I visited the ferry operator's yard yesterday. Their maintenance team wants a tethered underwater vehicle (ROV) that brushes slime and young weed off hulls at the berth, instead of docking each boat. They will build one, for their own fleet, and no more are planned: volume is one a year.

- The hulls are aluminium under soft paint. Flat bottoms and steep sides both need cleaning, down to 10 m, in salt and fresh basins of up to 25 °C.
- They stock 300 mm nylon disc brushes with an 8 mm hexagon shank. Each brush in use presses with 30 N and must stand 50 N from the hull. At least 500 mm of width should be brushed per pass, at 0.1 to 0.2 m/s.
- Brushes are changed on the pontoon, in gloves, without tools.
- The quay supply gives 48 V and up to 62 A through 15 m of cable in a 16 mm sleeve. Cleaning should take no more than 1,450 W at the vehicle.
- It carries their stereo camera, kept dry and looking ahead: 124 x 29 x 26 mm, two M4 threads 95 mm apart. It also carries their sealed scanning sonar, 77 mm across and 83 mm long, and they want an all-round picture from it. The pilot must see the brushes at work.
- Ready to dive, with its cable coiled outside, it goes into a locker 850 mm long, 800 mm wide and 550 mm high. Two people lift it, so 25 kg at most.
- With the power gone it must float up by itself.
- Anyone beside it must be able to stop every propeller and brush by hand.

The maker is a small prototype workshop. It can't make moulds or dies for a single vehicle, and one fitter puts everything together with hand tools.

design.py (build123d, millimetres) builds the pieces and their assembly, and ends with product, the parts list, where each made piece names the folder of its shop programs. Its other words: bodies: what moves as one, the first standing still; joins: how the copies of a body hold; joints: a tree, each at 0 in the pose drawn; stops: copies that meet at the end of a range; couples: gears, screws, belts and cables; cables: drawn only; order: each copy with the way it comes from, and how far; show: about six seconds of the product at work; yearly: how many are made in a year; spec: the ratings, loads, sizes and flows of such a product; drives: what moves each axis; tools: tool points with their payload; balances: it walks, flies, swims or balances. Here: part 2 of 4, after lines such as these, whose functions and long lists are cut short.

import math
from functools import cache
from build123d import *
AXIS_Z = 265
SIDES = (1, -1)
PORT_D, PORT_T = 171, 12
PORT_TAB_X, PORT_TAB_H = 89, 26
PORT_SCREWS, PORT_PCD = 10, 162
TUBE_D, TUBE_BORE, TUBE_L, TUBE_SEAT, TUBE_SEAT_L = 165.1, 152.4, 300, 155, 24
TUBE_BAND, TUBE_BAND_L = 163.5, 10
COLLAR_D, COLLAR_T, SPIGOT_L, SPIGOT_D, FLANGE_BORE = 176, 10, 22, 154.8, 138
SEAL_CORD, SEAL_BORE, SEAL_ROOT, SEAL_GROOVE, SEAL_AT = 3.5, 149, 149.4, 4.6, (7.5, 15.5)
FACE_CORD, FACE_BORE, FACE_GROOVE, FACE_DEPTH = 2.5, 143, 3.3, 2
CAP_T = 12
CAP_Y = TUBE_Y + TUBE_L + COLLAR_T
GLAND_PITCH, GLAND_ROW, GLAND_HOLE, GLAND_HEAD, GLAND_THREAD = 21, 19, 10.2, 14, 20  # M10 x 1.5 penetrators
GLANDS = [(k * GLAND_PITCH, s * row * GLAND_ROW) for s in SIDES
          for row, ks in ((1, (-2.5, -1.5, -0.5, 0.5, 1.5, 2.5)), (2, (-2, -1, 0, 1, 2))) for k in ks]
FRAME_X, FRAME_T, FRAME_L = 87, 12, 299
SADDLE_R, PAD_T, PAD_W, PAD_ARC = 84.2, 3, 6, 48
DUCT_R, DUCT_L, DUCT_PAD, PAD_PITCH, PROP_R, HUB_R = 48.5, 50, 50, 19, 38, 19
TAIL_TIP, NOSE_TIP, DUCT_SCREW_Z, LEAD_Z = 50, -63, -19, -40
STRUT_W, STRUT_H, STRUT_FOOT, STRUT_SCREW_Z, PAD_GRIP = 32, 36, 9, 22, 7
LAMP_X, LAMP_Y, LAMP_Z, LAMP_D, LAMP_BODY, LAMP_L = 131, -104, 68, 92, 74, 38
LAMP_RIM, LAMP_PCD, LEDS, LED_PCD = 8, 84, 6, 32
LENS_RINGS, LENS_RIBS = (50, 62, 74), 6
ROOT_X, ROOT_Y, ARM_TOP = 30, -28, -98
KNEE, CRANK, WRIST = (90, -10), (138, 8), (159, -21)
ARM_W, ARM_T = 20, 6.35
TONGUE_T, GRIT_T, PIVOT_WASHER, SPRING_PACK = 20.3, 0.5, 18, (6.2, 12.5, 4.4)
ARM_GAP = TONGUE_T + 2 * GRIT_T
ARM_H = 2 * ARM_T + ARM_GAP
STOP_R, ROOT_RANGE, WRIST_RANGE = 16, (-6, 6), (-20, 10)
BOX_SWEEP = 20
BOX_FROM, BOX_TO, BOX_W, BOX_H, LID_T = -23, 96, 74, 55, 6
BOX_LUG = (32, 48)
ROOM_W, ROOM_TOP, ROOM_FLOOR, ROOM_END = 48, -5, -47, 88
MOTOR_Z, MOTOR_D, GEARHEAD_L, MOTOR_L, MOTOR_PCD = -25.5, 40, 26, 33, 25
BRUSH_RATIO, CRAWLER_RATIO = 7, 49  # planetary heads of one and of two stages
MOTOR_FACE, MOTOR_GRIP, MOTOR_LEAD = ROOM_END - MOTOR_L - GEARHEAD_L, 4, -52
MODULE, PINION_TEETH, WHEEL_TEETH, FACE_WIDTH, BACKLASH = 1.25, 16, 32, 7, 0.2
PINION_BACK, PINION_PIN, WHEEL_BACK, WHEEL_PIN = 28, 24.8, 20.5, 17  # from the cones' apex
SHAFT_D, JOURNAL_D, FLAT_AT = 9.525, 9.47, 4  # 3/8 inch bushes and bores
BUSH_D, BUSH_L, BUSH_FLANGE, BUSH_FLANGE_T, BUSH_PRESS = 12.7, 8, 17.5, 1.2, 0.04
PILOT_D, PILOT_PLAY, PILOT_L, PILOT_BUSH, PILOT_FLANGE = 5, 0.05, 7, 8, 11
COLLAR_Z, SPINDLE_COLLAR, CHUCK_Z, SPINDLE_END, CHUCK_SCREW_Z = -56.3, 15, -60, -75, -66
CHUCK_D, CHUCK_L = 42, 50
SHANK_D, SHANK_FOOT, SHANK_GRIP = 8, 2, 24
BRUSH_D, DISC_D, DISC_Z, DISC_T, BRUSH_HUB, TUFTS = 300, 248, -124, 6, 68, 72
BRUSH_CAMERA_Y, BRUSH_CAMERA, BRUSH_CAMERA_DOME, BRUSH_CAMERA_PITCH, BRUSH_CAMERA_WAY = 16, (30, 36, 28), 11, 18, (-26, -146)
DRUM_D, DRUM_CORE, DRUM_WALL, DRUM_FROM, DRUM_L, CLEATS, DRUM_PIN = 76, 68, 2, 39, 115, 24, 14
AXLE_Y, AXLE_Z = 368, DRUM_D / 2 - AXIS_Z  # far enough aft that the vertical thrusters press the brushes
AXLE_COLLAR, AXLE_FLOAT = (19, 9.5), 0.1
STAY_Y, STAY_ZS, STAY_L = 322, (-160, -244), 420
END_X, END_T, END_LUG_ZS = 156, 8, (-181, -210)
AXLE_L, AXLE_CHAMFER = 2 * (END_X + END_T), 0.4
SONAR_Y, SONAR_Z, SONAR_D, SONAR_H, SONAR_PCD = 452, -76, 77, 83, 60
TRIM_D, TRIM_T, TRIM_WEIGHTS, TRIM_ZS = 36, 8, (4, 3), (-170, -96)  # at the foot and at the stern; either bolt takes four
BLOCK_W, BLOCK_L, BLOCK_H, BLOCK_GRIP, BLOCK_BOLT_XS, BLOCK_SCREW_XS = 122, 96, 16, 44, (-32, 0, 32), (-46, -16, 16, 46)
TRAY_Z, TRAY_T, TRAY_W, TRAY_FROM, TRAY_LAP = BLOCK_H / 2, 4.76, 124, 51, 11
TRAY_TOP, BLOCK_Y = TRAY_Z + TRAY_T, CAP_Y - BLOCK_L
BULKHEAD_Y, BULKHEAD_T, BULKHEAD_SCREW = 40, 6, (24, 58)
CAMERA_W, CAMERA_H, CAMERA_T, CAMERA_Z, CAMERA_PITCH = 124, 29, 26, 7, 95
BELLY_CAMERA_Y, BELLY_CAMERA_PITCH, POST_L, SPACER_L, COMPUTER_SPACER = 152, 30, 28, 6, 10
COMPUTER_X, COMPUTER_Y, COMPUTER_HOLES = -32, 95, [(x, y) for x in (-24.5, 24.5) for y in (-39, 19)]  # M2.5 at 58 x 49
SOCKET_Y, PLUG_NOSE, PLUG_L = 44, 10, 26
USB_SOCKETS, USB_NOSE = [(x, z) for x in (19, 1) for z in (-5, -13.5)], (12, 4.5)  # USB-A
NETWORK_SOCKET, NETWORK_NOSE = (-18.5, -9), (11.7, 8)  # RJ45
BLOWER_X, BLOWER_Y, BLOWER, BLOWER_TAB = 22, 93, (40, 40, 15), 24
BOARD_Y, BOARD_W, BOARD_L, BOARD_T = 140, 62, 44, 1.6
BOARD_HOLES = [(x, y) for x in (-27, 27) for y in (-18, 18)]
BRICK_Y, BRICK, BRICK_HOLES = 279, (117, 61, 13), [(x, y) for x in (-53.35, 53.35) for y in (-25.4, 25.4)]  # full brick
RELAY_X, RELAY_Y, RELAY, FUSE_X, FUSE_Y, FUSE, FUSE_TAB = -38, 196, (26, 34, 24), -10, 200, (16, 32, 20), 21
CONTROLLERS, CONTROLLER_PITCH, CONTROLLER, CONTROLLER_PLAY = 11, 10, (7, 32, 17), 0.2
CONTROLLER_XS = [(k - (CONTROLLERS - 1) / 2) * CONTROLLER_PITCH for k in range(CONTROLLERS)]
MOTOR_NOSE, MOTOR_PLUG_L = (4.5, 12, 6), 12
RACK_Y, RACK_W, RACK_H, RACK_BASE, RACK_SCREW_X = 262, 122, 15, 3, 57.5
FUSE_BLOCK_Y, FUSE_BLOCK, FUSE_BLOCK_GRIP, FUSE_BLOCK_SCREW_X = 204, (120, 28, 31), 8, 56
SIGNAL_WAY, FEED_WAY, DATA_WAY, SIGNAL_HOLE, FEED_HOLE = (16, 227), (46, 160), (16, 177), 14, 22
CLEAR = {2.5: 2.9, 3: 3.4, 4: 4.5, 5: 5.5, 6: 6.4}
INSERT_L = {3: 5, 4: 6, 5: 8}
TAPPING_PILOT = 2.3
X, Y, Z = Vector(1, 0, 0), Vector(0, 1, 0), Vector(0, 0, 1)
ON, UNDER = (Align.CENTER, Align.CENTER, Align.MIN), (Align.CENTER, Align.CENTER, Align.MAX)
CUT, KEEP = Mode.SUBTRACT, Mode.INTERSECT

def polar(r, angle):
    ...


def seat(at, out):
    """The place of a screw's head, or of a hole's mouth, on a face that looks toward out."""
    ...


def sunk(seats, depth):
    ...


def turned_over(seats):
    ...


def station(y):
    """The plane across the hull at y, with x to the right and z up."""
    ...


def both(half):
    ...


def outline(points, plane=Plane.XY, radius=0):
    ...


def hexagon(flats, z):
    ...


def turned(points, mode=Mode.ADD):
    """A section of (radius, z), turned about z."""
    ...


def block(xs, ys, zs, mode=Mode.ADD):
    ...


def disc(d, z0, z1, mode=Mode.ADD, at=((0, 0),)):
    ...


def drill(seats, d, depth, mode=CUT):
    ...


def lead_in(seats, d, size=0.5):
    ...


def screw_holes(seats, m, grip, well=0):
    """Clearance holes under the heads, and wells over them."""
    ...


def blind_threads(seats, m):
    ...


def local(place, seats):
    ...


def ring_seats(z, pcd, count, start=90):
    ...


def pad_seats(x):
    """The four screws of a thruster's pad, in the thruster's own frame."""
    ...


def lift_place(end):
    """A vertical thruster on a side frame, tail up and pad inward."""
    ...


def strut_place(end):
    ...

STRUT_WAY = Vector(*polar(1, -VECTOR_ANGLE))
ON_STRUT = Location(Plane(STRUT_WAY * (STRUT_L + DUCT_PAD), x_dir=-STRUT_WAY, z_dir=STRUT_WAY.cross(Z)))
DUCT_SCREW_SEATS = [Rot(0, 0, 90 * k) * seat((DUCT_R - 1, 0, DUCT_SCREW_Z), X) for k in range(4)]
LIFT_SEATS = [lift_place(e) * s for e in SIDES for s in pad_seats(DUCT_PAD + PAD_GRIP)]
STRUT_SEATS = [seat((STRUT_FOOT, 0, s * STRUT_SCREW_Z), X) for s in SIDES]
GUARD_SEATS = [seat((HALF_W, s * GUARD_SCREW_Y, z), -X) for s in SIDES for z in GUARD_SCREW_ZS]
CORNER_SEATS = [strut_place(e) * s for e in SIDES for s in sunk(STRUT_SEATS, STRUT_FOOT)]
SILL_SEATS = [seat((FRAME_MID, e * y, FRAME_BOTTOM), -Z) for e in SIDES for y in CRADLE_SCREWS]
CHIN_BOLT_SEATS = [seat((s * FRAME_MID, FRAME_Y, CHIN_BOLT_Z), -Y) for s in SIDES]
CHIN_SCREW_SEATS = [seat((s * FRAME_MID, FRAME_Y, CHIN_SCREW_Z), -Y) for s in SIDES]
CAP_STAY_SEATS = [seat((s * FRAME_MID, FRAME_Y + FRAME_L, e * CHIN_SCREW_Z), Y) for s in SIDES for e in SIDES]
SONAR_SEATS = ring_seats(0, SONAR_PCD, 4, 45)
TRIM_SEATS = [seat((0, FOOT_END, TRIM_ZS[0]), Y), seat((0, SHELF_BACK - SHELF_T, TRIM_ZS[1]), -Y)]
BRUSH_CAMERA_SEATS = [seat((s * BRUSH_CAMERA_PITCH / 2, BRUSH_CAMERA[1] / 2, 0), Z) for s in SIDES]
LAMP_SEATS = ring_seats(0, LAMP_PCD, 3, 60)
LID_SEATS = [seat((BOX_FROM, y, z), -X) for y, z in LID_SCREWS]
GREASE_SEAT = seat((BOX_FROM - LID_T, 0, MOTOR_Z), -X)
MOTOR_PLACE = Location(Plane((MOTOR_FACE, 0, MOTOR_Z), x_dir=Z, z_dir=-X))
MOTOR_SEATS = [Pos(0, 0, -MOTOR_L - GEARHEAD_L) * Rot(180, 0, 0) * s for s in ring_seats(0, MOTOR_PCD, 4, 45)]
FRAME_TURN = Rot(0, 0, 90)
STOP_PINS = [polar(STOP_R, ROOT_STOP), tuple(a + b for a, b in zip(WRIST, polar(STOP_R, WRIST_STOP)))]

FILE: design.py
def make_drum_tread():
    """A ribbed rubber sleeve, which grips wet paint and does not score it"""
    root = DRUM_CORE / 2 + DRUM_WALL
    with BuildPart() as tread:
        with BuildSketch():
            Circle(root)
            with PolarLocations(root, CLEATS):
                Rectangle(DRUM_D - 2 * root - 0.1, 3)
            Circle(DRUM_CORE / 2 + 0.05, mode=CUT)
        extrude(amount=DRUM_L)
    return tread.part


AXLE_COLLAR_SEAT = seat((0, AXLE_COLLAR[0] / 2, AXLE_COLLAR[1] / 2), Y)


def make_axle_collar():
    """Set against its bush with a feeler, it keeps side loads off the bevel teeth"""
    with BuildPart() as collar:
        disc(AXLE_COLLAR[0], 0, AXLE_COLLAR[1])
        disc(SHAFT_D, 0, AXLE_COLLAR[1], CUT)
        drill([AXLE_COLLAR_SEAT], 4, AXLE_COLLAR[0] / 2)
    return collar.part


def make_scraper():
    """A ribbed panel ahead of each drum; the stays run in the top and bottom ones of its three bars."""
    length, top, low = END_X - BOX_H / 2, STAY_ZS[0], STAY_ZS[1]
    with BuildPart() as panel:
        block((0, length), (2, 5), (low, top))
        for z, height in ((top, 14), (top - 20, 8), (low, 12)):
            block((0, length), (-5, 5), (z - height / 2, z + height / 2))
        for k in range(5):
            block((k * (length - 4) / 4, k * (length - 4) / 4 + 4), (-5, 5), (low, top))
        screw_holes([seat((length, 0, z), X) for z in STAY_ZS], 3, length)
    return panel.part


@cache
def end_plate():
    plane = Plane.YZ.offset(END_X)
    with BuildPart() as plate:
        with BuildSketch(plane):
            with Locations((STAY_Y, sum(STAY_ZS) / 2)):
                RectangleRounded(20, STAY_ZS[0] - STAY_ZS[1] + 24, 5)
            Polygon((STAY_Y, AXLE_Z - 22), (AXLE_Y, AXLE_Z - 12), (AXLE_Y, AXLE_Z + 12), (STAY_Y, AXLE_Z + 22), align=None)
            with Locations((AXLE_Y, AXLE_Z)):
                Circle(13)
        extrude(amount=END_T, dir=X)
        for z in END_LUG_ZS:  # eyes for a recovery line
            extrude(outline([(END_X + END_T, z - 8), (END_X + 32, z - 2), (END_X + 32, z + 7), (END_X + END_T, z + 7)],
                            station(STAY_Y - 5)), 12, dir=Y)
            drill([seat((END_X + 20, STAY_Y + 7, z + 1), Y)], 6, 12)
        screw_holes([seat((END_X + END_T, STAY_Y, z), X) for z in STAY_ZS], 3, END_T)
        drill([seat((END_X, AXLE_Y, AXLE_Z), -X)], BUSH_D, END_T)
        lead_in([seat((END_X, AXLE_Y, AXLE_Z), -X)], BUSH_D)
    return plate.part


def make_right_end_plate():
    return end_plate()


def make_left_end_plate():
    return mirror(end_plate(), Plane.YZ)


# ---------------------------------------------------------------- thruster, a bought unit; z runs toward its tail

def make_thruster_duct():
    half = DUCT_L / 2
    with BuildPart() as duct:
        with BuildSketch(Plane.XZ):
            with BuildLine():
                ThreePointArc((PROP_R + 6, 1 - half), (DUCT_R - 1.5, 0.6 - half), (DUCT_R, 5 - half))
                Polyline((DUCT_R, 5 - half), (DUCT_R, -6), (DUCT_R - 0.6, -5), (DUCT_R - 2.2, half - 1.2))
                ThreePointArc((DUCT_R - 2.2, half - 1.2), (DUCT_R - 3.5, half), (DUCT_R - 4.8, half - 1.2))
                Polyline((DUCT_R - 4.8, half - 1.2), (PROP_R + 1.5, 4), (PROP_R + 1.5, -10))
                ThreePointArc((PROP_R + 1.5, -10), (PROP_R + 2.8, -18), (PROP_R + 6, 1 - half))
            make_face()
            with BuildLine():  # tail cone
                Polyline((0, TAIL_TIP), (0, 12.5), (HUB_R - 1, 12.5), (HUB_R - 1, 18))
                ThreePointArc((HUB_R - 1, 18), (12.6, 36), (0, TAIL_TIP))
            make_face()
        revolve(axis=Axis.Z)
        for angle in (45, 135):
            with BuildSketch(Plane.YZ.rotated((0, 0, angle))):
                with Locations((0, 18.5)):
                    SlotOverall(10, 3.6, rotation=90)
            extrude(amount=DUCT_R - 4, both=True)
        with BuildSketch(Plane.YZ.offset(DUCT_PAD)):
            RectangleRounded(28, 28, 4.5)
        extrude(amount=6.5, dir=-X)
        drill(pad_seats(DUCT_PAD), 3, 6)
        with Locations((0, 0, DUCT_SCREW_Z - 1)), PolarLocations(PROP_R + 2, 4):  # seats of the base's arms
            Box(9, 8, 12, mode=CUT)
        with Locations((0, 0, DUCT_SCREW_Z - 1)), PolarLocations(DUCT_R + 1, 4):
            Box(4, 11, 12, mode=CUT)
        drill(DUCT_SCREW_SEATS, 3, 6)
        with Locations(*DUCT_SCREW_SEATS):
            Cone(1.5, 2.8, 1.3, align=UNDER, mode=CUT)
    return duct.part


def make_duct_screw():
    with BuildPart() as screw:
        turned([(0, -7), (1.5, -7), (1.5, -1.3), (2.8, 0), (0, 0)])
        extrude(hexagon(2, 0), 1.2, dir=-Z, mode=CUT)
    return screw.part


def make_thruster_base():
    """Nose cone, four arms and the bearing tube."""
    with BuildPart() as base:
        with BuildSketch(Plane.XZ):
            with BuildLine():
                Polyline((0, NOSE_TIP), (0, 3), (5.5, 3), (5.5, -18), (HUB_R, -18), (HUB_R, -38))
                Spline((HUB_R, -38), (13.5, -55.5), (0, NOSE_TIP), tangents=[(0, -1), (-1, 0)])
            make_face()
        revolve(axis=Axis.Z)
        for k in range(4):
            arm = [(HUB_R - 2, -33), (PROP_R + 2, -23), (PROP_R + 2, -15), (HUB_R + 3, -19), (HUB_R - 2, -19)]
            extrude(outline(arm, Plane.XZ.rotated((0, 0, 90 * k))), 2, both=True)
        with Locations((0, 0, DUCT_SCREW_Z + 0.5)), PolarLocations(PROP_R + 3.75, 4):
            Box(5.5, 8, 9)
        drill(DUCT_SCREW_SEATS, 3, 7.5)
        disc(7, -24, 3, CUT)
        disc(20, -33, -24, CUT)
        drill([seat((HUB_R, 0, LEAD_Z), X)], 6.4, 7)
        disc(6.4, NOSE_TIP, -44, CUT, [(0, 14), (0, -14)])
    return base.part


@cache
def make_stator():
    """Nine potted teeth with their coils"""
    with BuildPart() as stator:
        with BuildSketch(Plane.XY.offset(-13)):
            Circle(14)
            with PolarLocations(12, 9, 20):
                Rectangle(8, 1.4, mode=CUT)
        extrude(amount=13)
        with Locations((0, 0, -6.5)), PolarLocations(10.2, 9):
            Box(5.6, 4.4, 17)
        disc(11, -16, 3, CUT)
    return stator.part


def bell():
    """An outrunner's bell with twelve magnets."""
    turned([(0, 4.1), (16.5, 4.1), (16.5, -16), (17.5, -16), (17.5, 8), (0, 8)])
    with Locations((0, 0, -6.5)), PolarLocations(15.6, 12):
        Box(2.2, 6, 14)


def make_thruster_rotor():
    """Bell, shaft and thrust collar"""
    with BuildPart() as rotor:
        bell()
        disc(5, -31, 5)
        disc(10, -30, -25.1)
    return rotor.part


def make_thruster_bush():
    """Plastic sleeve bearing"""
    with BuildPart() as bush:
        turned([(2.53, -6), (3.5, -6), (3.5, 0), (5, 0), (5, 1), (2.53, 1)])
    return bush.part


def propeller(sense):
    with BuildPart() as prop:
        for k in range(3):
            sections = []
            for r, chord, pitch in ((HUB_R - 4, 20, 44), (29, 31, 28), (PROP_R + 1, 28, 21)):
                with BuildSketch(Plane((*polar(r, 120 * k), 0), x_dir=(*polar(1, 120 * k + 90), 0), z_dir=(*polar(1, 120 * k), 0)),
                                 mode=Mode.PRIVATE) as blade:
                    Polygon((-chord / 2, 0), (0, -1.1), (chord / 2, 0), (0, 1.1), rotation=sense * pitch)
                sections.append(blade.sketch)
            loft(sections)
        disc(2 * PROP_R, -DUCT_L, DUCT_L, KEEP)
        disc(2 * HUB_R, -16, 11)
        disc(35, -16, 8, CUT)
    return prop.part


def make_right_hand_propeller():
    return propeller(1)


def make_left_hand_propeller():
    return propeller(-1)


# ---------------------------------------------------------------- lamp, brush and chuck, bought units

def make_lamp_body():
    with BuildPart() as body:
        turned([(0, -LAMP_L), (LAMP_BODY / 2, -LAMP_L), (LAMP_BODY / 2, -LAMP_RIM),
                (LAMP_D / 2, -LAMP_RIM), (LAMP_D / 2, -4), (38, -4), (32, -16), (0, -16)])
        screw_holes(LAMP_SEATS, 3, LAMP_RIM)
    return body.part


def make_lamp_lens():
    with BuildPart() as lens:
        disc(LAMP_D, -4, 0)
        chamfer(lens.edges().sort_by(Axis.Z)[-1], 0.8)
        for d in LENS_RINGS:
            turned([(d / 2 - 1, 0), (d / 2, -0.8), (d / 2 + 1, 0)], CUT)
        with PolarLocations((LENS_RINGS[-1] + LAMP_D) / 4, LENS_RIBS, 30):
            Box(6, 1.6, 0.8, align=ON)
        screw_holes(LAMP_SEATS, 3, 4)
    return lens.part


def make_lamp_reflector():
    with BuildPart() as reflector:
        turned([(0, -16), (32, -16), (38, -4), (36, -4), (28, -9), (25, -9), (25, -6), (0, -6)])
        with Locations(*ring_seats(-6, LED_PCD, LEDS)):
            Cone(3, 7, 6, align=UNDER, mode=CUT)
        with Locations(*ring_seats(-12, LED_PCD, LEDS)):
            Cylinder(2, 2, align=ON)
    return reflector.part


def make_chuck():
    """Keyless chuck with a 3/8 inch arbor bore; z = 0 at its top."""
    r = CHUCK_D / 2
    with BuildPart() as chuck:
        turned([(0, 0), (r - 3, 0), (r - 1, -2), (r - 1, -14), (r - 2, -14), (r - 2, -19), (r, -19),
                (r, -27), (r - 2, -38), (r - 6, 3 - CHUCK_L), (r - 10, -CHUCK_L), (0, -CHUCK_L)])
        disc(SHAFT_D, SPINDLE_END - CHUCK_Z - 1, 0, CUT)
        extrude(hexagon(SHANK_D, -CHUCK_L), SHANK_GRIP, dir=Z, mode=CUT)
        drill([seat((-r, 0, CHUCK_SCREW_Z - CHUCK_Z), -X)], 5, r)
    return chuck.part


def make_chuck_lock_ring():
    with BuildPart() as ring:
        r = CHUCK_D / 2
        turned([(r - 2, -14), (r, -14), (r + 0.5, -16.5), (r, -19), (r - 2, -19)])
    return ring.part


def make_brush_disc():
    """Disc and flanged hub; z = 0 at the disc's top."""
    hub, reach = BRUSH_HUB / 2, CHUCK_Z - CHUCK_L - DISC_Z
    with BuildPart() as brush:
        turned([(0, -DISC_T), (DISC_D / 2, -DISC_T), (DISC_D / 2, -1.5), (DISC_D / 2 - 1.5, 0), (hub - 1, 0),
                (hub - 1, 4), (hub, 4), (hub, 7), (hub - 2, 9), (14, 9), (12, reach - 1), (0, reach - 1)])
        extrude(hexagon(SHANK_D, SHANK_FOOT), reach, dir=Z, mode=CUT)
        disc(BRUSH_HUB / 2, SHANK_FOOT - 2, SHANK_FOOT, CUT)
    return brush.part


def make_brush_shank():
    """Its flange is moulded into the disc"""
    with BuildPart() as shank:
        disc(BRUSH_HUB / 2, SHANK_FOOT - 2, SHANK_FOOT)
        extrude(hexagon(SHANK_D, SHANK_FOOT), CHUCK_Z - CHUCK_L - DISC_Z + SHANK_GRIP - SHANK_FOOT, dir=Z)
    return shank.part


def make_bristles():
    """Four rings of nylon tufts on their backing; the outer ones splay."""
    root, low, r = -DISC_T - 2, -AXIS_Z - ARM_TOP - DISC_Z, DISC_D / 2
    splayed = [(r - 12, root), (r - 4, root), (BRUSH_D / 2, -12), (BRUSH_D / 2 - 1, -17)]
    leaning = [(r - 24, root), (r - 17, root), (BRUSH_D / 2 - 2, low + 13), (BRUSH_D / 2 - 6, low + 8)]
    outer = [(r - 34, root), (r - 28, root), (r + 16, low), (r + 8, low)]
    inner = [(66, root), (72, root), (80, low), (74, low)]
    with BuildPart() as bristles:
        turned([(60, -DISC_T), (r - 2, -DISC_T), (r - 2, root), (60, root)])
        for tuft, count, shift in ((splayed, TUFTS, 0), (leaning, TUFTS, 0.5), (outer, TUFTS, 0), (inner, TUFTS // 3, 0)):
            with PolarLocations(0, count, shift * 360 / count):
                add(extrude(outline(tuft, Plane.XZ), 2.8, both=True, mode=Mode.PRIVATE), clean=False)
    return bristles.part


# ---------------------------------------------------------------- pressure housing

PORT_PLACE = Pos(0, PORT_T, 0) * Rot(90, 0, 0)
CAP_PLACE = Pos(0, CAP_Y, 0) * Rot(-90, 0, 0)
RIM_SEATS = ring_seats(0, PORT_PCD, PORT_SCREWS)
GLAND_SEATS = [seat((x, CAP_Y + CAP_T, z), Y) for x, z in GLANDS]
BLOCK_BOLT_SEATS = [seat((x, CAP_Y - BLOCK_GRIP, 0), -Y) for x in BLOCK_BOLT_XS]
BLIND_THREAD, BLIND_DRILLED = 7, 9
SEAL_LEAD_IN, SPIGOT_LEAD_IN = (1.5, 4), (0.6, 2)  # the tube's mouth is 1.6 wider than the fitted O-rings


def make_port():
    """Flat acrylic window; z = 0 on the flange."""
    with BuildPart() as port:
        with BuildSketch() as plan:
            Circle(PORT_D / 2)
            RectangleRounded(2 * PORT_TAB_X, PORT_TAB_H, 2)
            fillet([v for v in plan.vertices() if abs(v.Y) > PORT_TAB_H / 2 - 0.1 and abs(v.X) < PORT_D / 2],
                   2.5)  # the cutter's radius
        extrude(amount=PORT_T)
        screw_holes(sunk(RIM_SEATS, -PORT_T), 3, PORT_T)
    return port.part


def make_tube():
    """Cast acrylic; each end is bored for the O-rings and turned for the saddles, past the stock's errors"""
    r, (flare, length) = TUBE_SEAT / 2, SEAL_LEAD_IN
    end = [(TUBE_D / 2, TUBE_BAND_L + 1), (TUBE_BAND / 2, TUBE_BAND_L), (TUBE_BAND / 2, 0),
           (r + flare, 0), (r, length), (r, TUBE_SEAT_L), (TUBE_BORE / 2, TUBE_SEAT_L + 2)]
    with BuildPart() as tube:
        turned(end + [(x, TUBE_L - z) for x, z in reversed(end)])
    return tube.part


def make_flange():
    """Two radial seals on its spigot and one in its face; z = 0 on that face."""
    bore, spigot, end, (flare, length) = FLANGE_BORE / 2, SPIGOT_D / 2, -COLLAR_T - SPIGOT_L, SPIGOT_LEAD_IN
    with BuildPart() as flange:
        turned([(bore + 0.5, 0), (COLLAR_D / 2, 0), (COLLAR_D / 2, -COLLAR_T), (spigot, -COLLAR_T), (spigot, end + length),
                (spigot - flare, end), (bore + 1, end), (bore, end + 1), (bore, -0.5)])
        for z in (-COLLAR_T - at for at in SEAL_AT):
            turned([(SEAL_ROOT / 2, z - SEAL_GROOVE / 2), (PORT_D, z - SEAL_GROOVE / 2),
                    (PORT_D, z + SEAL_GROOVE / 2), (SEAL_ROOT / 2, z + SEAL_GROOVE / 2)], CUT)
        with BuildSketch():
            Circle((FACE_BORE + FACE_CORD + FACE_GROOVE) / 2)
            Circle((FACE_BORE + FACE_CORD - FACE_GROOVE) / 2, mode=CUT)
        extrude(amount=-FACE_DEPTH, mode=CUT)
        drill(RIM_SEATS, 3, COLLAR_T)
    return flange.part


def make_rear_cap():
    """Twenty-two penetrator holes, and three blind M4 for the heat block; z = 0 on the flange"""
    with BuildPart() as cap:
        disc(PORT_D, 0, CAP_T)
        chamfer(cap.edges().sort_by(Axis.Z)[-1], 0.5)
        screw_holes(sunk(RIM_SEATS, -CAP_T), 3, CAP_T)
        drill(local(CAP_PLACE, GLAND_SEATS), GLAND_HOLE, CAP_T)
        blind = local(CAP_PLACE, sunk(BLOCK_BOLT_SEATS, BLOCK_GRIP))
        blind_threads(blind, 4)
    return cap.part


def make_o_ring(bore, cord):
    with BuildPart() as ring:
        Torus((bore + cord) / 2, cord / 2)
    return ring.part


def make_saddle_pad():
    """Self-adhesive rubber tape, squeezed between saddle and tube"""
    with BuildPart() as pad:
        strip = [(SADDLE_R - PAD_T, 0), (SADDLE_R, 0), (SADDLE_R, PAD_W), (SADDLE_R - PAD_T, PAD_W)]
        revolve(outline(strip, Plane.XZ.rotated((0, 0, -PAD_ARC / 2))), Axis.Z, PAD_ARC)
    return pad.part


def bulkhead_fitting():
    """An M10 x 1.5 bolt with an O-ring groove under its head."""
    turned([(0, -GLAND_THREAD), (5, -GLAND_THREAD), (5, 0), (5.9, 0), (5.9, 1.2), (7.8, 1.2), (7.8, 0), (9, 0), (9, 5), (0, 5)])
    extrude(hexagon(15, 5), GLAND_HEAD - 5, dir=Z)


def make_penetrator(bore):
    """Its cable is potted in the bore"""
    with BuildPart() as gland:
        bulkhead_fitting()
        disc(bore, -GLAND_THREAD, GLAND_HEAD, CUT)
    return gland.part


def make_valve():
    """One draws the vacuum that proves the seals; the other opens at 0.15 bar, so that each end pushes out with 290 N at most."""
    with BuildPart() as valve:  # with its cap screwed on
        bulkhead_fitting()
        disc(13, GLAND_HEAD, GLAND_HEAD + 7)
        disc(4, -GLAND_THREAD, 6, CUT)
    return valve.part


def make_depth_sensor():
    with BuildPart() as sensor:
        bulkhead_fitting()
        disc(4, GLAND_HEAD - 3, GLAND_HEAD, CUT)
    return sensor.part


def make_loop_socket():
    """A reed switch, potted in its body with both its leads: no contact is ever wet."""
    with BuildPart() as socket:
        turned([(0, -12), (5, -12), (5, 0), (9, 0), (9, 12), (6, 12), (6, 20), (0, 20)])
    return socket.part


def make_loop_plug():
    """A push-on cap whose magnet holds the reed switch closed; the loop on it is only a lanyard."""
    with BuildPart() as plug:
        turned([(6, 12), (9.5, 12), (9.5, 33), (6.5, 35), (6, 50), (0, 50), (0, 20), (6, 20)])
    return plug.part


def make_sonar():
    """Scanning sonar, head down"""
    r = SONAR_D / 2
    with BuildPart() as sonar:
        turned([(0, 0), (r, 0), (r, -42), (r - 5, -45), (r - 5, 5 - SONAR_H), (r - 10, -SONAR_H), (0, -SONAR_H)])
        drill(SONAR_SEATS, 3, 8)
    return sonar.part


def make_brush_camera():
    """Sealed, with a dome that takes in both brushes; z = 0 on its top, y = 0 at its face"""
    w, length, h = BRUSH_CAMERA
    with BuildPart() as camera:
        extrude(outline(both([(w / 2, -h), (w / 2, 0)]), station(0), 3), length, dir=Y)
        with Locations(seat((0, 0, -h / 2), -Y)):
            Sphere(BRUSH_CAMERA_DOME, arc_size1=0, align=ON)
        drill(BRUSH_CAMERA_SEATS, 3, 7)
    return camera.part


# ---------------------------------------------------------------- brush and crawler drives

def make_motor_case():
    """Flooded outrunner's cup with its bearing tube; z = 0 at the gearhead's face."""
    back = -MOTOR_L - GEARHEAD_L
    with BuildPart() as case:
        turned([(0, back), (MOTOR_D / 2, back), (MOTOR_D / 2, -GEARHEAD_L - 0.6), (MOTOR_D / 2 - 0.6, -GEARHEAD_L), (18.2, -GEARHEAD_L),
                (18.2, back + 6), (5.5, back + 6), (5.5, ROTOR_Z + 4), (2.53, ROTOR_Z + 4), (2.53, back + 2), (0, back + 2)])
        drill(MOTOR_SEATS, 3, 5)
        block((17, MOTOR_D), (-2, 2), (-44, -37), CUT)
    return case.part


ROTOR_Z = -GEARHEAD_L - 9


def make_motor_rotor():
    """Bell, magnets and shaft, which ends in the sun gear"""
    with BuildPart() as rotor:
        bell()
        disc(5, -20, 22)
    return rotor.part


def make_gearhead_case():
    with BuildPart() as case:
        turned([(16, -GEARHEAD_L), (MOTOR_D / 2 - 0.6, -GEARHEAD_L), (MOTOR_D / 2, 0.6 - GEARHEAD_L), (MOTOR_D / 2, -4), (16, -4)])
    return case.part


def make_gearhead_face():
    with BuildPart() as face:
        turned([(3.03, -8), (7, -8), (7, -4), (MOTOR_D / 2, -4), (MOTOR_D / 2, -1), (MOTOR_D / 2 - 1, 0), (3.03, 0)])
    return face.part


def make_gearhead_output():
    """Planet carrier and 6 mm shaft with a cross hole"""
    with BuildPart() as output:
        disc(28, -12, -8.1)
        disc(13, -23, -12, at=[polar(9.2, 120 * k) for k in range(3)])
        disc(6, -9, 14)
        drill([Pos(0, 0, MOTOR_FACE) * PINION_SEAT], PINION_PIN_D, PINION_HUB)
    return output.part


def bevel_gear(teeth, mate, shift, hub, back):
    """Straight bevel teeth on their blank and hub; the cones' apex is the origin."""
    r, depth = MODULE * teeth / 2, MODULE * mate / 2
    cone = math.hypot(r, depth)
    toe = 1 - FACE_WIDTH / cone
    up, pitch_point = Vector(depth, 0, r) / cone, Vector(r, 0, -depth)
    virtual, pressure = r * cone / depth, math.radians(20)
    base = virtual * math.cos(pressure)

    def flank(height):
        angle = math.acos(min(base / (virtual + height), 1))
        half = (math.pi * MODULE - BACKLASH) / 4 / virtual + math.tan(pressure) - pressure - math.tan(angle) + angle
        return (virtual + height) * math.sin(half), (virtual + height) * math.cos(half) - virtual

    tooth = both([flank(h * MODULE) for h in (-1.5, -0.5, 0.25, 0.9)])
    heel, end = pitch_point - up * 1.25 * MODULE, pitch_point - up * 3.2
    turned([(0, heel.Z * toe), (heel.X * toe, heel.Z * toe), (heel.X, heel.Z),
            (end.X, end.Z), (hub / 2, end.Z), (hub / 2, -back), (0, -back)])
    ends = [outline([(x * k, y * k) for x, y in tooth], Plane(pitch_point * k, x_dir=Y, z_dir=Y.cross(up))) for k in (0.995, toe * 1.005)]
    with PolarLocations(0, teeth, shift * 360 / teeth):
        add(loft(ends, ruled=True, mode=Mode.PRIVATE), clean=False)


PINION_HUB, WHEEL_HUB, PINION_PIN_D, WHEEL_PIN_D = 14, 20, 2.5, 3  # the pins shear at 7 and 15 N m, over twice the peak torque
PINION_SEAT, WHEEL_SEAT = seat((PINION_HUB / 2, 0, -PINION_PIN), X), seat((-WHEEL_HUB / 2, 0, -WHEEL_PIN), -X)
CHUCK_SEAT = seat((-CHUCK_D / 2 + 1, 0, CHUCK_SCREW_Z - CHUCK_Z), -X)
SPINDLE_PIN, SPINDLE_FLAT = seat((-JOURNAL_D / 2, 0, MOTOR_Z - WHEEL_PIN), -X), (CHUCK_SCREW_Z, 8)


def make_bevel_pinion():
    with BuildPart() as gear:
        bevel_gear(PINION_TEETH, WHEEL_TEETH, 0.5, PINION_HUB, PINION_BACK)
        disc(6, -PINION_BACK, 0, CUT)
        drill([PINION_SEAT], PINION_PIN_D, PINION_HUB)
    return gear.part


def make_bevel_wheel():
    with BuildPart() as gear:
        bevel_gear(WHEEL_TEETH, PINION_TEETH, 0, WHEEL_HUB, WHEEL_BACK)
        disc(SHAFT_D, -WHEEL_BACK, 0, CUT)
        drill([WHEEL_SEAT], WHEEL_PIN_D, WHEEL_HUB)
    return gear.part


PILOT_R, JOURNAL_R = (PILOT_D - PILOT_PLAY) / 2, JOURNAL_D / 2
SPINDLE_PROFILE = [
    (PILOT_R - 0.5, -0.5), (PILOT_R, -1), (PILOT_R, -PILOT_L),
    (JOURNAL_R - 0.5, -PILOT_L), (JOURNAL_R, -PILOT_L - 0.5), (JOURNAL_R, COLLAR_Z),
    (SPINDLE_COLLAR / 2, COLLAR_Z), (SPINDLE_COLLAR / 2, CHUCK_Z),
    (JOURNAL_R, CHUCK_Z), (JOURNAL_R, SPINDLE_END + 0.5), (JOURNAL_R - 0.5, SPINDLE_END),
]


def make_spindle():
    """Its collar bears on the lower bush, so that the brush's load passes by the gears"""
    with BuildPart() as spindle:
        turned([(0, SPINDLE_PROFILE[0][1]), *SPINDLE_PROFILE, (0, SPINDLE_END)])
        z, length = SPINDLE_FLAT
        block((-SHAFT_D, -FLAT_AT), (-SHAFT_D, SHAFT_D), (z - length / 2, z + length / 2), CUT)
        drill([SPINDLE_PIN], WHEEL_PIN_D, SHAFT_D)
    return spindle.part


AXLE_PINS = [Pos(0, 0, BOX_H / 2) * SPINDLE_PIN, *(seat((0, JOURNAL_R, s * (DRUM_FROM + DRUM_PIN)), Y) for s in SIDES)]


def make_axle():
    with BuildPart() as axle:
        disc(JOURNAL_D, -AXLE_L / 2, AXLE_L / 2)
        chamfer(axle.edges().filter_by(GeomType.CIRCLE), AXLE_CHAMFER)
        drill(AXLE_PINS, WHEEL_PIN_D, SHAFT_D)
    return axle.part


def make_flanged_bush(bore, d, length, flange):
    """Pressed into a reamed seat of diameter d, with its flange on z = 0 trapped by what turns"""
    r = (d + BUSH_PRESS) / 2
    with BuildPart() as bush:
        turned([(bore / 2, -length), (r, -length), (r, 0), (flange / 2, 0), (flange / 2, BUSH_FLANGE_T), (bore / 2, BUSH_FLANGE_T)])
    return bush.part


def make_ring(bore, d, z0, z1):
    """A washer, spacer, plain bush or heat-set insert."""
    with BuildPart() as ring:
        disc(d, z0, z1)
        disc(bore, z0, z1, CUT)
    return ring.part


# ---------------------------------------------------------------- tray and electronics

def on_tray(points, height=0):
    return [seat((x, y, TRAY_TOP + height), Z) for x, y in points]


def under_tray(points, depth):
    return [seat((x, y, TRAY_Z - depth), -Z) for x, y in points]


TAB_T, COMPUTER_T, PILOT_H, IMU_H, TERMINAL_X, TERMINAL_W, TERMINAL_L, TERMINAL_Z = 2, 1.5, 16, 6, 46, 18, 30, 28
COMPUTER_PLACE = Pos(COMPUTER_X, COMPUTER_Y, TRAY_Z - COMPUTER_SPACER)
CONTROLLER_Z = -BLOCK_H / 2 - RACK_BASE - CONTROLLER[2] / 2
BLOCK_SEATS = on_tray((x, BLOCK_Y + TRAY_LAP / 2) for x in BLOCK_SCREW_XS)
BRICK_SEATS = [seat((x, BRICK_Y + y, BLOCK_H / 2 + BRICK[2]), Z) for x, y in BRICK_HOLES]
RACK_SEATS = [seat((s * RACK_SCREW_X, RACK_Y, -BLOCK_H / 2 - RACK_H), -Z) for s in SIDES]
BLOCK_TOP_THREADS, BLOCK_UNDER_THREADS = sunk(BLOCK_SEATS, TRAY_T) + sunk(BRICK_SEATS, BRICK[2]), sunk(RACK_SEATS, RACK_H)
BULKHEAD_SEATS = on_tray((s * BULKHEAD_SCREW[0], BULKHEAD_SCREW[1]) for s in SIDES)

BOARD_SEATS = on_tray(((x, BOARD_Y + y) for x, y in BOARD_HOLES), SPACER_L + BOARD_T)
TAB_SEATS = on_tray(((x, y + s * FUSE_TAB) for x, y in ((RELAY_X, RELAY_Y), (FUSE_X, FUSE_Y)) for s in SIDES), TAB_T)
BLOWER_SEATS = under_tray(((BLOWER_X, BLOWER_Y + s * BLOWER_TAB) for s in SIDES), TAB_T)
FUSE_BLOCK_SEATS = under_tray(((s * FUSE_BLOCK_SCREW_X, FUSE_BLOCK_Y) for s in SIDES), FUSE_BLOCK_GRIP)
COMPUTER_SEATS = under_tray(((COMPUTER_X + x, COMPUTER_Y + y) for x, y in COMPUTER_HOLES), COMPUTER_SPACER + COMPUTER_T)
BELLY_SEATS = under_tray(((0, BELLY_CAMERA_Y + s * BELLY_CAMERA_PITCH / 2) for s in SIDES), POST_L + TAB_T)
CAMERA_SEATS = [seat((s * CAMERA_PITCH / 2, BULKHEAD_Y + BULKHEAD_T, CAMERA_Z), Y) for s in SIDES]
TRAY_WAYS = [(*SIGNAL_WAY, SIGNAL_HOLE), (*FEED_WAY, FEED_HOLE), (*DATA_WAY, FEED_HOLE)]
TRAY_HOLES = [(s.position.X, s.position.Y, CLEAR[3]) for s in BLOCK_SEATS + BULKHEAD_SEATS]
TRAY_THREADS = [*((s.position.X, s.position.Y, 3) for s in BOARD_SEATS + TAB_SEATS + BLOWER_SEATS + FUSE_BLOCK_SEATS + BELLY_SEATS),
                *((s.position.X, s.position.Y, 2.5) for s in COMPUTER_SEATS)]
CAMERA_LEAD = (36, -1)


def socket(at, nose, depth):
    """The mouth of a socket that looks aft."""
    with Locations(at):
        Box(nose[0], depth, nose[1], align=(Align.CENTER, Align.MAX, Align.CENTER), mode=CUT)


def make_tray():
    """Carries the light electronics ahead of the heat block"""
    with BuildPart() as tray:
        extrude(outline(both([(TRAY_W / 2, TRAY_FROM), (TRAY_W / 2, BLOCK_Y + TRAY_LAP)]), radius=3), TRAY_T, dir=Z)
        with BuildSketch():
            for x, y, d in TRAY_WAYS + TRAY_HOLES + TRAY_THREADS:
                with Locations((x, y)):
                    Circle(d / 2)
        extrude(amount=TRAY_T, mode=CUT)
    return tray.part


def make_grommet(hole):
    r = hole / 2
    with BuildPart() as grommet:
        turned([(r - 1, 1), (r + 1.3, 1), (r + 1.3, 0), (r, 0), (r, -TRAY_T),
                (r + 1.3, -TRAY_T), (r + 1.3, -TRAY_T - 1), (r - 1, -TRAY_T - 1)])
    return grommet.part


def make_heat_block():
    """Converter above, speed controllers below, paste on every face: 60 W reach the sea through the cap at 0.4 K/W"""
    with BuildPart() as slab:
        block((-BLOCK_W / 2, BLOCK_W / 2), (BLOCK_Y, CAP_Y), (-BLOCK_H / 2, BLOCK_H / 2))
        screw_holes(BLOCK_BOLT_SEATS, 4, BLOCK_GRIP, BLOCK_L - BLOCK_GRIP)
        blind_threads(BLOCK_TOP_THREADS + BLOCK_UNDER_THREADS, 3)
    return slab.part


def make_controller_rack():
    """A comb that takes the speed controllers' heat; z = 0 on the heat block"""
    width, length, _ = CONTROLLER
    with BuildPart() as rack:
        block((-RACK_W / 2, RACK_W / 2), (-length / 2, length / 2), (0, RACK_H))
        with Locations(*((x, 0, RACK_BASE) for x in CONTROLLER_XS)):
            Box(width + CONTROLLER_PLAY, length, RACK_H, align=ON, mode=CUT)
        disc(CLEAR[3], 0, RACK_H, CUT, [(s * RACK_SCREW_X, 0) for s in SIDES])
    return rack.part


def make_speed_controller():
    """Its motor's socket looks aft"""
    with BuildPart() as controller:
        Box(*CONTROLLER)
        socket((0, CONTROLLER[1] / 2, 0), MOTOR_NOSE, MOTOR_NOSE[2])
    return controller.part


def make_plug(nose, depth, length):
    """A plug as it sits; y = 0 at its socket's mouth"""
    w, h = nose[:2]
    with BuildPart() as body:
        block((-w / 2, w / 2), (-depth, 0), (-h / 2, h / 2))
        extrude(outline(both([(w / 2 + 1.5, -h / 2 - 1.5), (w / 2 + 1.5, h / 2 + 1.5)]), station(0), 1), length, dir=Y)
    return body.part


def make_fuse_block():
    """A blade fuse and two screw terminals for each controller, and two for the feeds; z = 0 on the tray"""
    w, length, h = FUSE_BLOCK
    with BuildPart() as fuses:
        block((-w / 2, w / 2), (-length / 2, length / 2), (-h, 0))
        with Locations(*((x, -1, -h) for x in CONTROLLER_XS)):
            Box(4, 11, 6, align=UNDER)
        disc(4, -h, 2 - h, CUT, [(x + s * 2.5, length / 2 - 4) for x in CONTROLLER_XS for s in SIDES])
        disc(6, -h, 2 - h, CUT, [(FEED_WAY[0] + s * 4, 3.5 - length / 2) for s in SIDES])
        screw_holes([seat((s * FUSE_BLOCK_SCREW_X, 0, -FUSE_BLOCK_GRIP), -Z) for s in SIDES], 3, FUSE_BLOCK_GRIP, h - FUSE_BLOCK_GRIP)
    return fuses.part


def make_bulkhead():
    """Steadies the tray in the front flange, and carries the stereo camera."""
    back = BULKHEAD_Y + BULKHEAD_T
    with BuildPart() as wall:
        drill([seat((0, back, 0), Y)], FLANGE_BORE - 0.6, BULKHEAD_T, Mode.ADD)
        chamfer(wall.edges().filter_by(GeomType.CIRCLE), 1)
        for s in SIDES:
            block((s * BULKHEAD_SCREW[0] - 6, s * BULKHEAD_SCREW[0] + 6), (back, BULKHEAD_SCREW[1] + 6), (TRAY_Z - 9, TRAY_Z))
        block((-58, 58), (BULKHEAD_Y - CAMERA_T + 2, BULKHEAD_Y), (CAMERA_Z - CAMERA_H / 2 - 3.3, CAMERA_Z - CAMERA_H / 2 - 0.3))
        screw_holes(CAMERA_SEATS, 4, BULKHEAD_T)
        drill([seat((CAMERA_LEAD[0], back, CAMERA_LEAD[1]), Y)], 10, BULKHEAD_T)
        drill(sunk(BULKHEAD_SEATS, TRAY_T), TAPPING_PILOT, 9)
    return wall.part


def make_stereo_camera():
    """z = 0 at its back, lenses toward +z."""
    with BuildPart() as camera:
        with BuildSketch():
            SlotOverall(CAMERA_W, CAMERA_H)
        extrude(amount=CAMERA_T)
        fillet(camera.edges().group_by(Axis.Z)[-1], 2)
        with BuildSketch(Plane.XY.offset(CAMERA_T)):
            SlotOverall(CAMERA_W - 6, CAMERA_H - 6)
        extrude(amount=-2, mode=CUT)
        drill(CAMERA_THREADS, 4, 5)
    return camera.part


CAMERA_THREADS = [seat((s * CAMERA_PITCH / 2, 0, 0), -Z) for s in SIDES]


def make_camera_glass():
    with BuildPart() as glass:
        with BuildSketch(Plane.XY.offset(CAMERA_T - 2)):
            SlotOverall(CAMERA_W - 6, CAMERA_H - 6)
            with Locations((-CAMERA_PITCH / 2, 0), (-12, 0), (10, 0), (CAMERA_PITCH / 2, 0)):
                Circle(4.5, mode=CUT)
        extrude(amount=1.5)
    return glass.part


def make_belly_camera():
    """Its ears lie on z = 0, its lens looks down"""
    with BuildPart() as camera:
        with BuildSketch():
            SlotOverall(BELLY_CAMERA_PITCH + 9, 9, rotation=90)
        extrude(amount=-TAB_T)
        block((-11, 11), (-11, 11), (-12, 0))
        disc(14, -28, 0)
        disc(CLEAR[3], -TAB_T, 0, CUT, [(0, s * BELLY_CAMERA_PITCH / 2) for s in SIDES])
    return camera.part


def make_computer():
    """85 x 56 single-board computer, parts downward from z = 0; it lies along the tube, with its sockets aft"""
    with BuildPart() as computer:
        with BuildSketch():
            RectangleRounded(56, 85, 3)
        extrude(amount=-COMPUTER_T)
        for x in {x for x, _ in USB_SOCKETS} | {NETWORK_SOCKET[0]}:
            block((x - 7.5, x + 7.5), (24, SOCKET_Y), (-17, -COMPUTER_T))
        block((21, 28), (-34, 14), (-10, -COMPUTER_T))
        block((-27, -22), (-34, 14), (-10, -COMPUTER_T))
        block((-14, 12), (-22, 4), (-11, -COMPUTER_T))
        for x, z in USB_SOCKETS:
            socket((x, SOCKET_Y, z), USB_NOSE, PLUG_NOSE)
        socket((NETWORK_SOCKET[0], SOCKET_Y, NETWORK_SOCKET[1]), NETWORK_NOSE, PLUG_NOSE)
        disc(2.75, -COMPUTER_T, 0, CUT, COMPUTER_HOLES)
    return computer.part


def make_case(w, length, h):
    """A potted or cased module"""
    with BuildPart() as case:
        with BuildSketch():
            RectangleRounded(w, length, min(w, length) / 8)
        extrude(amount=h)
    return case.part


def make_converter():
    """Screw terminals for 48 V at the left, for 16 V at the right; z = 0 on the heat block"""
    w, length, h = BRICK
    with BuildPart() as brick:
        block((-w / 2, w / 2), (-length / 2, length / 2), (0, h))
        with Locations(*((s * TERMINAL_X, 0, h) for s in SIDES)):
            Box(TERMINAL_W, TERMINAL_L, 11, align=ON)
        disc(CLEAR[3], 0, h, CUT, BRICK_HOLES)
    return brick.part


def make_tabbed(size, tab, intake=0):
    """A relay, fuse holder or blower with two screw tabs"""
    w, length, h = size
    with BuildPart() as part:
        block((-w / 2, w / 2), (-length / 2, length / 2), (0, h))
        block((-5, 5), (-tab - 4, tab + 4), (0, TAB_T))
        disc(CLEAR[3], 0, TAB_T, CUT, [(0, s * tab) for s in SIDES])
        if intake:
            disc(intake, TAB_T, h, CUT)
            block((0, w / 2), (-intake / 3, intake / 3), (TAB_T, h - TAB_T), CUT)
    return part.part


def make_safety_board():
    """Relay driver, lamp switch, leak input and stop signal"""
    with BuildPart() as board:
        with BuildSketch():
            Rectangle(BOARD_W, BOARD_L)
            with Locations(*BOARD_HOLES):
                Circle(1.6, mode=CUT)
        extrude(amount=BOARD_T)
    return board.part


# ---------------------------------------------------------------- standard fasteners

CAP_HEAD = {2.5: (4.5, 2), 3: (5.5, 2.5), 4: (7, 3), 5: (8.5, 4), 6: (10, 5)}  # head, key
BUTTON_HEAD = {3: (5.7, 1.65, 2), 5: (9.5, 2.75, 3), 6: (10.5, 3.3, 4)}  # head, height, key
LOCK_NUT = {3: (5.5, 2.4, 4), 5: (8, 4.7, 6.2), 6: (10, 5.2, 7)}  # flats, hexagon's height, height
WASHER = {5: (5.3, 10, 1), 6: (6.4, 12, 1.6)}
PITCH = {2.5: 0.45, 3: 0.5, 4: 0.7, 5: 0.8, 6: 1, 10: 1.5}


def make_cap_screw(m, length):
    head, key = CAP_HEAD[m]
    with BuildPart() as screw:
        turned([(0, -length), (m / 2, -length), (m / 2, 0), (head / 2, 0), (head / 2, 0.9 * m), (0.45 * head, m), (0, m)])
        extrude(hexagon(key, m), 0.55 * m, dir=-Z, mode=CUT)
    return screw.part


def make_button_screw(m, length):
    head, height, key = BUTTON_HEAD[m]
    with BuildPart() as screw:
        turned([(0, -length), (m / 2, -length), (m / 2, 0), (head / 2, 0), (head / 2, 0.15 * height),
                (0.4 * head, 0.6 * height), (0.24 * head, height), (0, height)])
        extrude(hexagon(key, height), 0.6 * height, dir=-Z, mode=CUT)
    return screw.part


def make_tapping_screw(length):
    with BuildPart() as screw:
        turned([(0, -length), (0.3, -length), (1.45, 2.3 - length), (1.45, 0), (2.75, 0), (2.75, 1.4), (1.8, 2.4), (0, 2.4)])
    return screw.part


def make_rod(m, length):
    """A set screw or threaded rod, from z = 0 down."""
    with BuildPart() as rod:
        disc(m, -length, 0)
    return rod.part


def make_spring_pin(d, length):
    """ISO 8752, as it sits in its hole."""
    with BuildPart() as pin:
        disc(d, 0, length)
        chamfer(pin.edges().filter_by(GeomType.CIRCLE), 0.3)
        disc(0.6 * d, 0, length, CUT)
        block((0, d), (-0.15, 0.15), (0, length), CUT)
    return pin.part


def make_nut(m, flats, hexagon_h, height):
    with BuildPart() as nut:
        extrude(hexagon(flats, 0), hexagon_h, dir=Z)
        disc(0.92 * flats, 0, height)
        disc(m, 0, height, CUT)
    return nut.part


# ---------------------------------------------------------------- where each copy stands, and the order in which they go together

HULL = Pos(0, 0, AXIS_Z)
PLACES, BODIES, JOINS, ORDER, JOINTS, COUPLES, DRIVES, STOPS = {}, {"frame": []}, [], [], [], [], [], []


def stand(piece, places, body="frame"):
    """Sets copies of a piece on a body, and gives their names."""
    known = PLACES.setdefault(piece, [])
    names = [f"{piece}-{len(known) + k + 1}" for k in range(len(places))]
    known.extend(HULL * p for p in places)
    BODIES.setdefault(body, []).extend(names)
    return names


def one(piece, place=Location(), body="frame"):
    return stand(piece, [place], body)[0]


def way(place, v=Z):
    return (place * Pos(v)).position - place.position


def point(place, at=(0, 0, 0)):
    return (HULL * place * Pos(at)).position


def put(names, coming=None, travel=40):
    names = [names] if isinstance(names, str) else list(names)
    return [{"put": names, "from": coming, "travel": travel} if coming else {"put": names}]


def axially(piece, seats, body="frame", travel=30, into=None, how="press"):
    """Screws, nuts, washers and inserts come along their own axis; those that come the same way share a step."""
    steps = {}
    for name, s in zip(stand(piece, seats, body), seats):
        steps.setdefault(tuple(round(c, 4) + 0 for c in way(s)), []).append(name)
        if into:
            JOINS.append([name, into, how])
    return [step for coming, names in steps.items() for step in put(names, coming, travel)]


def screws(m, length, seats, body="frame", kind="Screw"):
    """Screws and set screws without a lock nut have a dry locking patch, which does not craze ASA or acrylic."""
    return axially(f"{kind} M{m}x{length}", seats, body, length + 4)


def inserts(m, seats, host, body="frame"):
    return axially(f"Insert M{m}", seats, body, INSERT_L[m] + 3,
                   host)  # pressed in hot, so that the plastic sets in their knurls


def group(name, steps):
    ORDER.append({"group": name, "steps": steps})
    return "@" + name


def with_inserts(host, *sets, body="frame"):
    return group(host.lower() + " with inserts", put(host) + [step for m, seats in sets for step in inserts(m, seats, host, body)])


def at(place, seats):
    return [place * s for s in seats]


def hinge(name, on, place, axis=Z, **more):
    JOINTS.append({"name": name, "type": "hinge", "on": on, "moves": name, "at": point(place), "axis": way(place, axis), **more})


def thruster(name, place, propeller_piece):
    fixed = [one(piece, place) for piece in ("Thruster duct", "Thruster base", "Thruster stator")]
    bushes = stand("Thruster bush", [place * Pos(0, 0, 3), place * Pos(0, 0, -24) * Rot(180, 0, 0)])
    moving = [one(piece, place, name) for piece in ("Thruster rotor", propeller_piece)]
    hinge(name, "frame", place)
    DRIVES.append({"joint": name, "by": [fixed[2], moving[0]], "rated": 0.48, "peak": 0.6, "speed": 21000})  # at 24 A and 30 A
    return fixed + bushes + moving + stand("Duct screw", at(place, DUCT_SCREW_SEATS))


def side_group(side, place, label):
    """A frame with its guard and four thrusters; neighbours have propellers of opposite hand.
    For service it comes off sideways as one, after its lamp pod; roof and housing stay on."""
    frame, guard = one("Side frame", place * FRAME_TURN), one("Guard", place)
    outward = way(place, X)
    steps = put(with_inserts(frame, (4, at(place, SILL_SEATS + CORNER_SEATS)), (5, [s for s in CHIN_BOLT_SEATS if s.position.X * side > 0]),
                             (4, [s for s in CHIN_SCREW_SEATS + CAP_STAY_SEATS if s.position.X * side > 0])))
    steps += put(with_inserts(guard, (4, at(place, GUARD_SEATS))), outward)
    for end in SIDES:
        where = "stern" if end * side > 0 else "bow"
        hands = ("Right-hand propeller", "Left-hand propeller")[::end]
        corner = place * strut_place(end)
        level = put(one("Thruster bracket", corner))
        level += put(thruster(f"{label} {where} level thruster", corner * ON_STRUT, hands[1]), way(corner, STRUT_WAY))
        level += axially("Screw M3x12", at(corner * ON_STRUT, pad_seats(DUCT_PAD + PAD_GRIP)), travel=70)
        steps += put(group(f"{label} {where} corner", level), outward, 60) + screws(4, 16, at(corner, STRUT_SEATS))
        steps += put(thruster(f"{label} {where} vertical thruster", place * lift_place(end), hands[0]), Z, 120)
    steps += screws(3, 12, at(place, LIFT_SEATS)) + screws(4, 12, at(place, sunk(GUARD_SEATS, -FRAME_T / 2)))
    return group(f"{label} side", steps)


def spring_pin(piece, place, body, *through):
    """A spring pin from place along its z, driven in from the far end."""
    pin = one(piece, place, body)
    JOINS.extend([pin, part, "press"] for part in through)
    return put(pin, way(place), 40)


def gear_train(name, box, place, body, far_bush, far_seat, ratio, kind=""):
    """Motor, planetary head and bevel pair in a drive box: the steps up to where the shaft goes in, and the wheel."""
    motor, apex = place * MOTOR_PLACE, place * Pos(0, 0, MOTOR_Z)
    pinion_place = motor * Pos(0, 0, MOTOR_FACE)
    case, head, face, stator, bell_piece, carrier = ((kind + piece).capitalize() for piece in GEARMOTOR_PARTS)
    fixed = [one(piece, motor, body) for piece in (case, head, face)] + [one(stator, motor * Pos(0, 0, ROTOR_Z), body)]
    rotor, output = one(bell_piece, motor * Pos(0, 0, ROTOR_Z), f"{name} rotor"), one(carrier, motor, f"{name} pinion")
    pinion, wheel = one("Bevel pinion", pinion_place, f"{name} pinion"), one("Bevel wheel", apex, name)
    geared = put(fixed + [rotor, output]) + put(pinion, way(motor), 30)
    geared += spring_pin("Pinion pin", pinion_place * PINION_SEAT * Pos(0, 0, -PINION_HUB), f"{name} pinion", pinion, output)
    hinge(name, body, place)
    hinge(f"{name} pinion", body, motor, -Z)
    hinge(f"{name} rotor", body, motor, -Z)
    COUPLES.append({"follows": f"{name} pinion", "drive": name, "ratio": WHEEL_TEETH / PINION_TEETH, "between": [pinion, wheel]})
    COUPLES.append({"follows": f"{name} rotor", "drive": f"{name} pinion", "ratio": ratio, "between": [rotor, output], "unit": True})
    # 5600 rpm at the motor under load. A brush draws 12.5 A and works at 250 rpm; the crawler draws 2 A and works at
    # 25 to 50 rpm, or 0.1 to 0.2 m/s. Their controllers' current limits, 23 A and 3.5 A, set the peak torque.
    DRIVES.append({"joint": name, "by": [fixed[3], rotor], "rated": 3, "peak": 5.5, "speed": round(6 * 5600 * PINION_TEETH / WHEEL_TEETH / ratio)})
    steps = inserts(3, at(place, LID_SEATS), box, body)
    steps += put(group(f"{name} motor", geared), way(motor), 130)
    steps += axially("Screw M3x8", at(motor, sunk(MOTOR_SEATS, -MOTOR_GRIP)), body, 25)
    steps += axially(far_bush, [place * far_seat], body, BOX_H + 5, box)
    steps += axially("Flanged bush", [place * seat((0, 0, -BOX_H), -Z)], body, 15, box)
    return steps + put(one("Thrust washer", place * Pos(0, 0, ROOM_FLOOR), body), way(motor), 50) + put(wheel, way(motor), 60), wheel


GEARMOTOR_PARTS = ("motor case", "gearhead case", "gearhead face", "motor stator", "motor rotor", "gearhead output")


def close_box(name, place, body, wheel, shaft):
    lid = one("Box lid", place, body)
    steps = spring_pin("Wheel pin", place * Pos(0, 0, MOTOR_Z) * WHEEL_SEAT * Pos(0, 0, -WHEEL_HUB), name, wheel, shaft)
    steps += put(with_inserts(lid, (4, [place * GREASE_SEAT]), body=body), way(place, -X))
    return steps + screws(3, 10, at(place, sunk(LID_SEATS, -LID_T)), body, "Button screw")


def through_bolts(length, heads, grip, body="frame", under="Washer M6", sprung=False):
    """M6 button screws with a washer at each end and a lock nut; if sprung, with disc springs under the head."""
    washer, nuts = WASHER[6][2], turned_over(sunk(heads, grip))
    steps = axially(under, heads, body, 10) + (axially("Disc spring pack", sunk(heads, -washer), body, 10) if sprung else [])
    steps += screws(6, length, sunk(heads, -washer - sprung * SPRING_PACK[2]), body, "Button screw")
    return steps + axially(under, nuts, body, 20) + axially("Lock nut M6", sunk(nuts, -washer), body, 20)


def trim_steps(index, wall):
    """Weights on a bolt through a wall: moved from one station to the other for pitch, and taken off for fresh water."""
    base, count = TRIM_SEATS[index], TRIM_WEIGHTS[index]
    head, top = turned_over(sunk([base], wall)), sunk([base], -count * TRIM_T)
    steps = axially("Washer M6", head, travel=10) + screws(6, 50, sunk(head, -WASHER[6][2]), kind="Button screw")
    for k in range(count):
        steps += axially("Trim weight", sunk([base], -k * TRIM_T), travel=45 - k * TRIM_T)
    return steps + axially("Washer M6", top, travel=30) + axially("Lock nut M6", sunk(top, -WASHER[6][2]), travel=30)


def box_place(side):
    pivot = Pos(side * (ROOT_X + WRIST[0]), ROOT_Y + WRIST[1], ARM_TOP)
    return pivot * Rot(0, 0, 90 - side * (90 - BOX_SWEEP)) * Pos(-BOX_LUG[0], -side * BOX_LUG[1], 0)


def arm_steps(side, label, bracket):
    arm, wrist, brush, place = f"{label} arm", f"{label} wrist", f"{label} brush", box_place(side)

    def spot(xy, depth=0, out=Z):
        return seat((side * (ROOT_X + xy[0]), ROOT_Y + xy[1], ARM_TOP - depth), out)

    lower, upper = stand("Arm plate", [Pos(side * ROOT_X, ROOT_Y, ARM_TOP - depth) * Rot(0, 90 - 90 * side, 0)
                                       for depth in (ARM_H - ARM_T / 2, ARM_T / 2)], arm)
    pivots = [(0, 0), WRIST]
    over, under = (stand("Friction washer", [spot(pivot, ARM_T + depth) for pivot in pivots], arm) for depth in (GRIT_T, ARM_GAP))
    JOINS.extend([washer, plate, "glue"] for pair, plate in ((over, upper), (under, lower)) for washer in pair)  # centred on the bolt's hole
    box, spindle = one(f"{label.capitalize()} motor box", place, wrist), one("Spindle", place, brush)
    geared, wheel = gear_train(brush, box, place, wrist, "Pilot bush", seat((0, 0, ROOM_TOP), -Z), BRUSH_RATIO)
    drive = put(box) + geared + put(spindle, -Z, 80) + close_box(brush, place, wrist, wheel, spindle)
    chuck = [one(piece, place * Pos(0, 0, CHUCK_Z), brush) for piece in ("Chuck", "Chuck lock ring")]
    drive += put(chuck, -Z) + axially("Set screw M5x16", [place * Pos(0, 0, CHUCK_Z) * CHUCK_SEAT], brush, 25)
    # the plates close on the tongues from above and below
    steps = put(group(f"{label} upper plate", put(upper) + put(over, -Z, 10)), Z, 15)
    steps += put(group(f"{label} brush drive", drive), -Z, 60) + put(one("Arm spacer", spot(CRANK, ARM_T + ARM_GAP), arm), -Z)
    steps += put(group(f"{label} lower plate", put(lower) + put(under, Z, 10)), -Z)
    steps += through_bolts(45, [spot(CRANK, ARM_H, -Z)], ARM_H, arm)
    for joint, on, pivot, pin_at, grit, span, holder in zip((arm, wrist), ("frame", arm), pivots, STOP_PINS, over,
                                                            (ROOT_RANGE, WRIST_RANGE), (bracket, box)):
        pinned = spring_pin("Stop pin", spot(pin_at, ARM_H - 1), arm, lower, upper)
        hinge(joint, on, spot(pivot, ARM_H / 2), side * Z, range=span, holds_by=[grit, holder])
        STOPS.extend({"joint": joint, "at": end, "between": [*pinned[0]["put"], holder]} for end in span)
        steps += pinned + through_bolts(50, [spot(pivot, ARM_H, -Z)], ARM_H, arm, "Pivot washer", sprung=True)
    head = [one(piece, place * Pos(0, 0, DISC_Z), brush) for piece in ("Brush shank", "Brush disc", "Bristles")]
    JOINS.append([chuck[0], head[0], "clamp"])  # three jaws, closed by the chuck's sleeve
    return steps + put(head, -Z, 50)
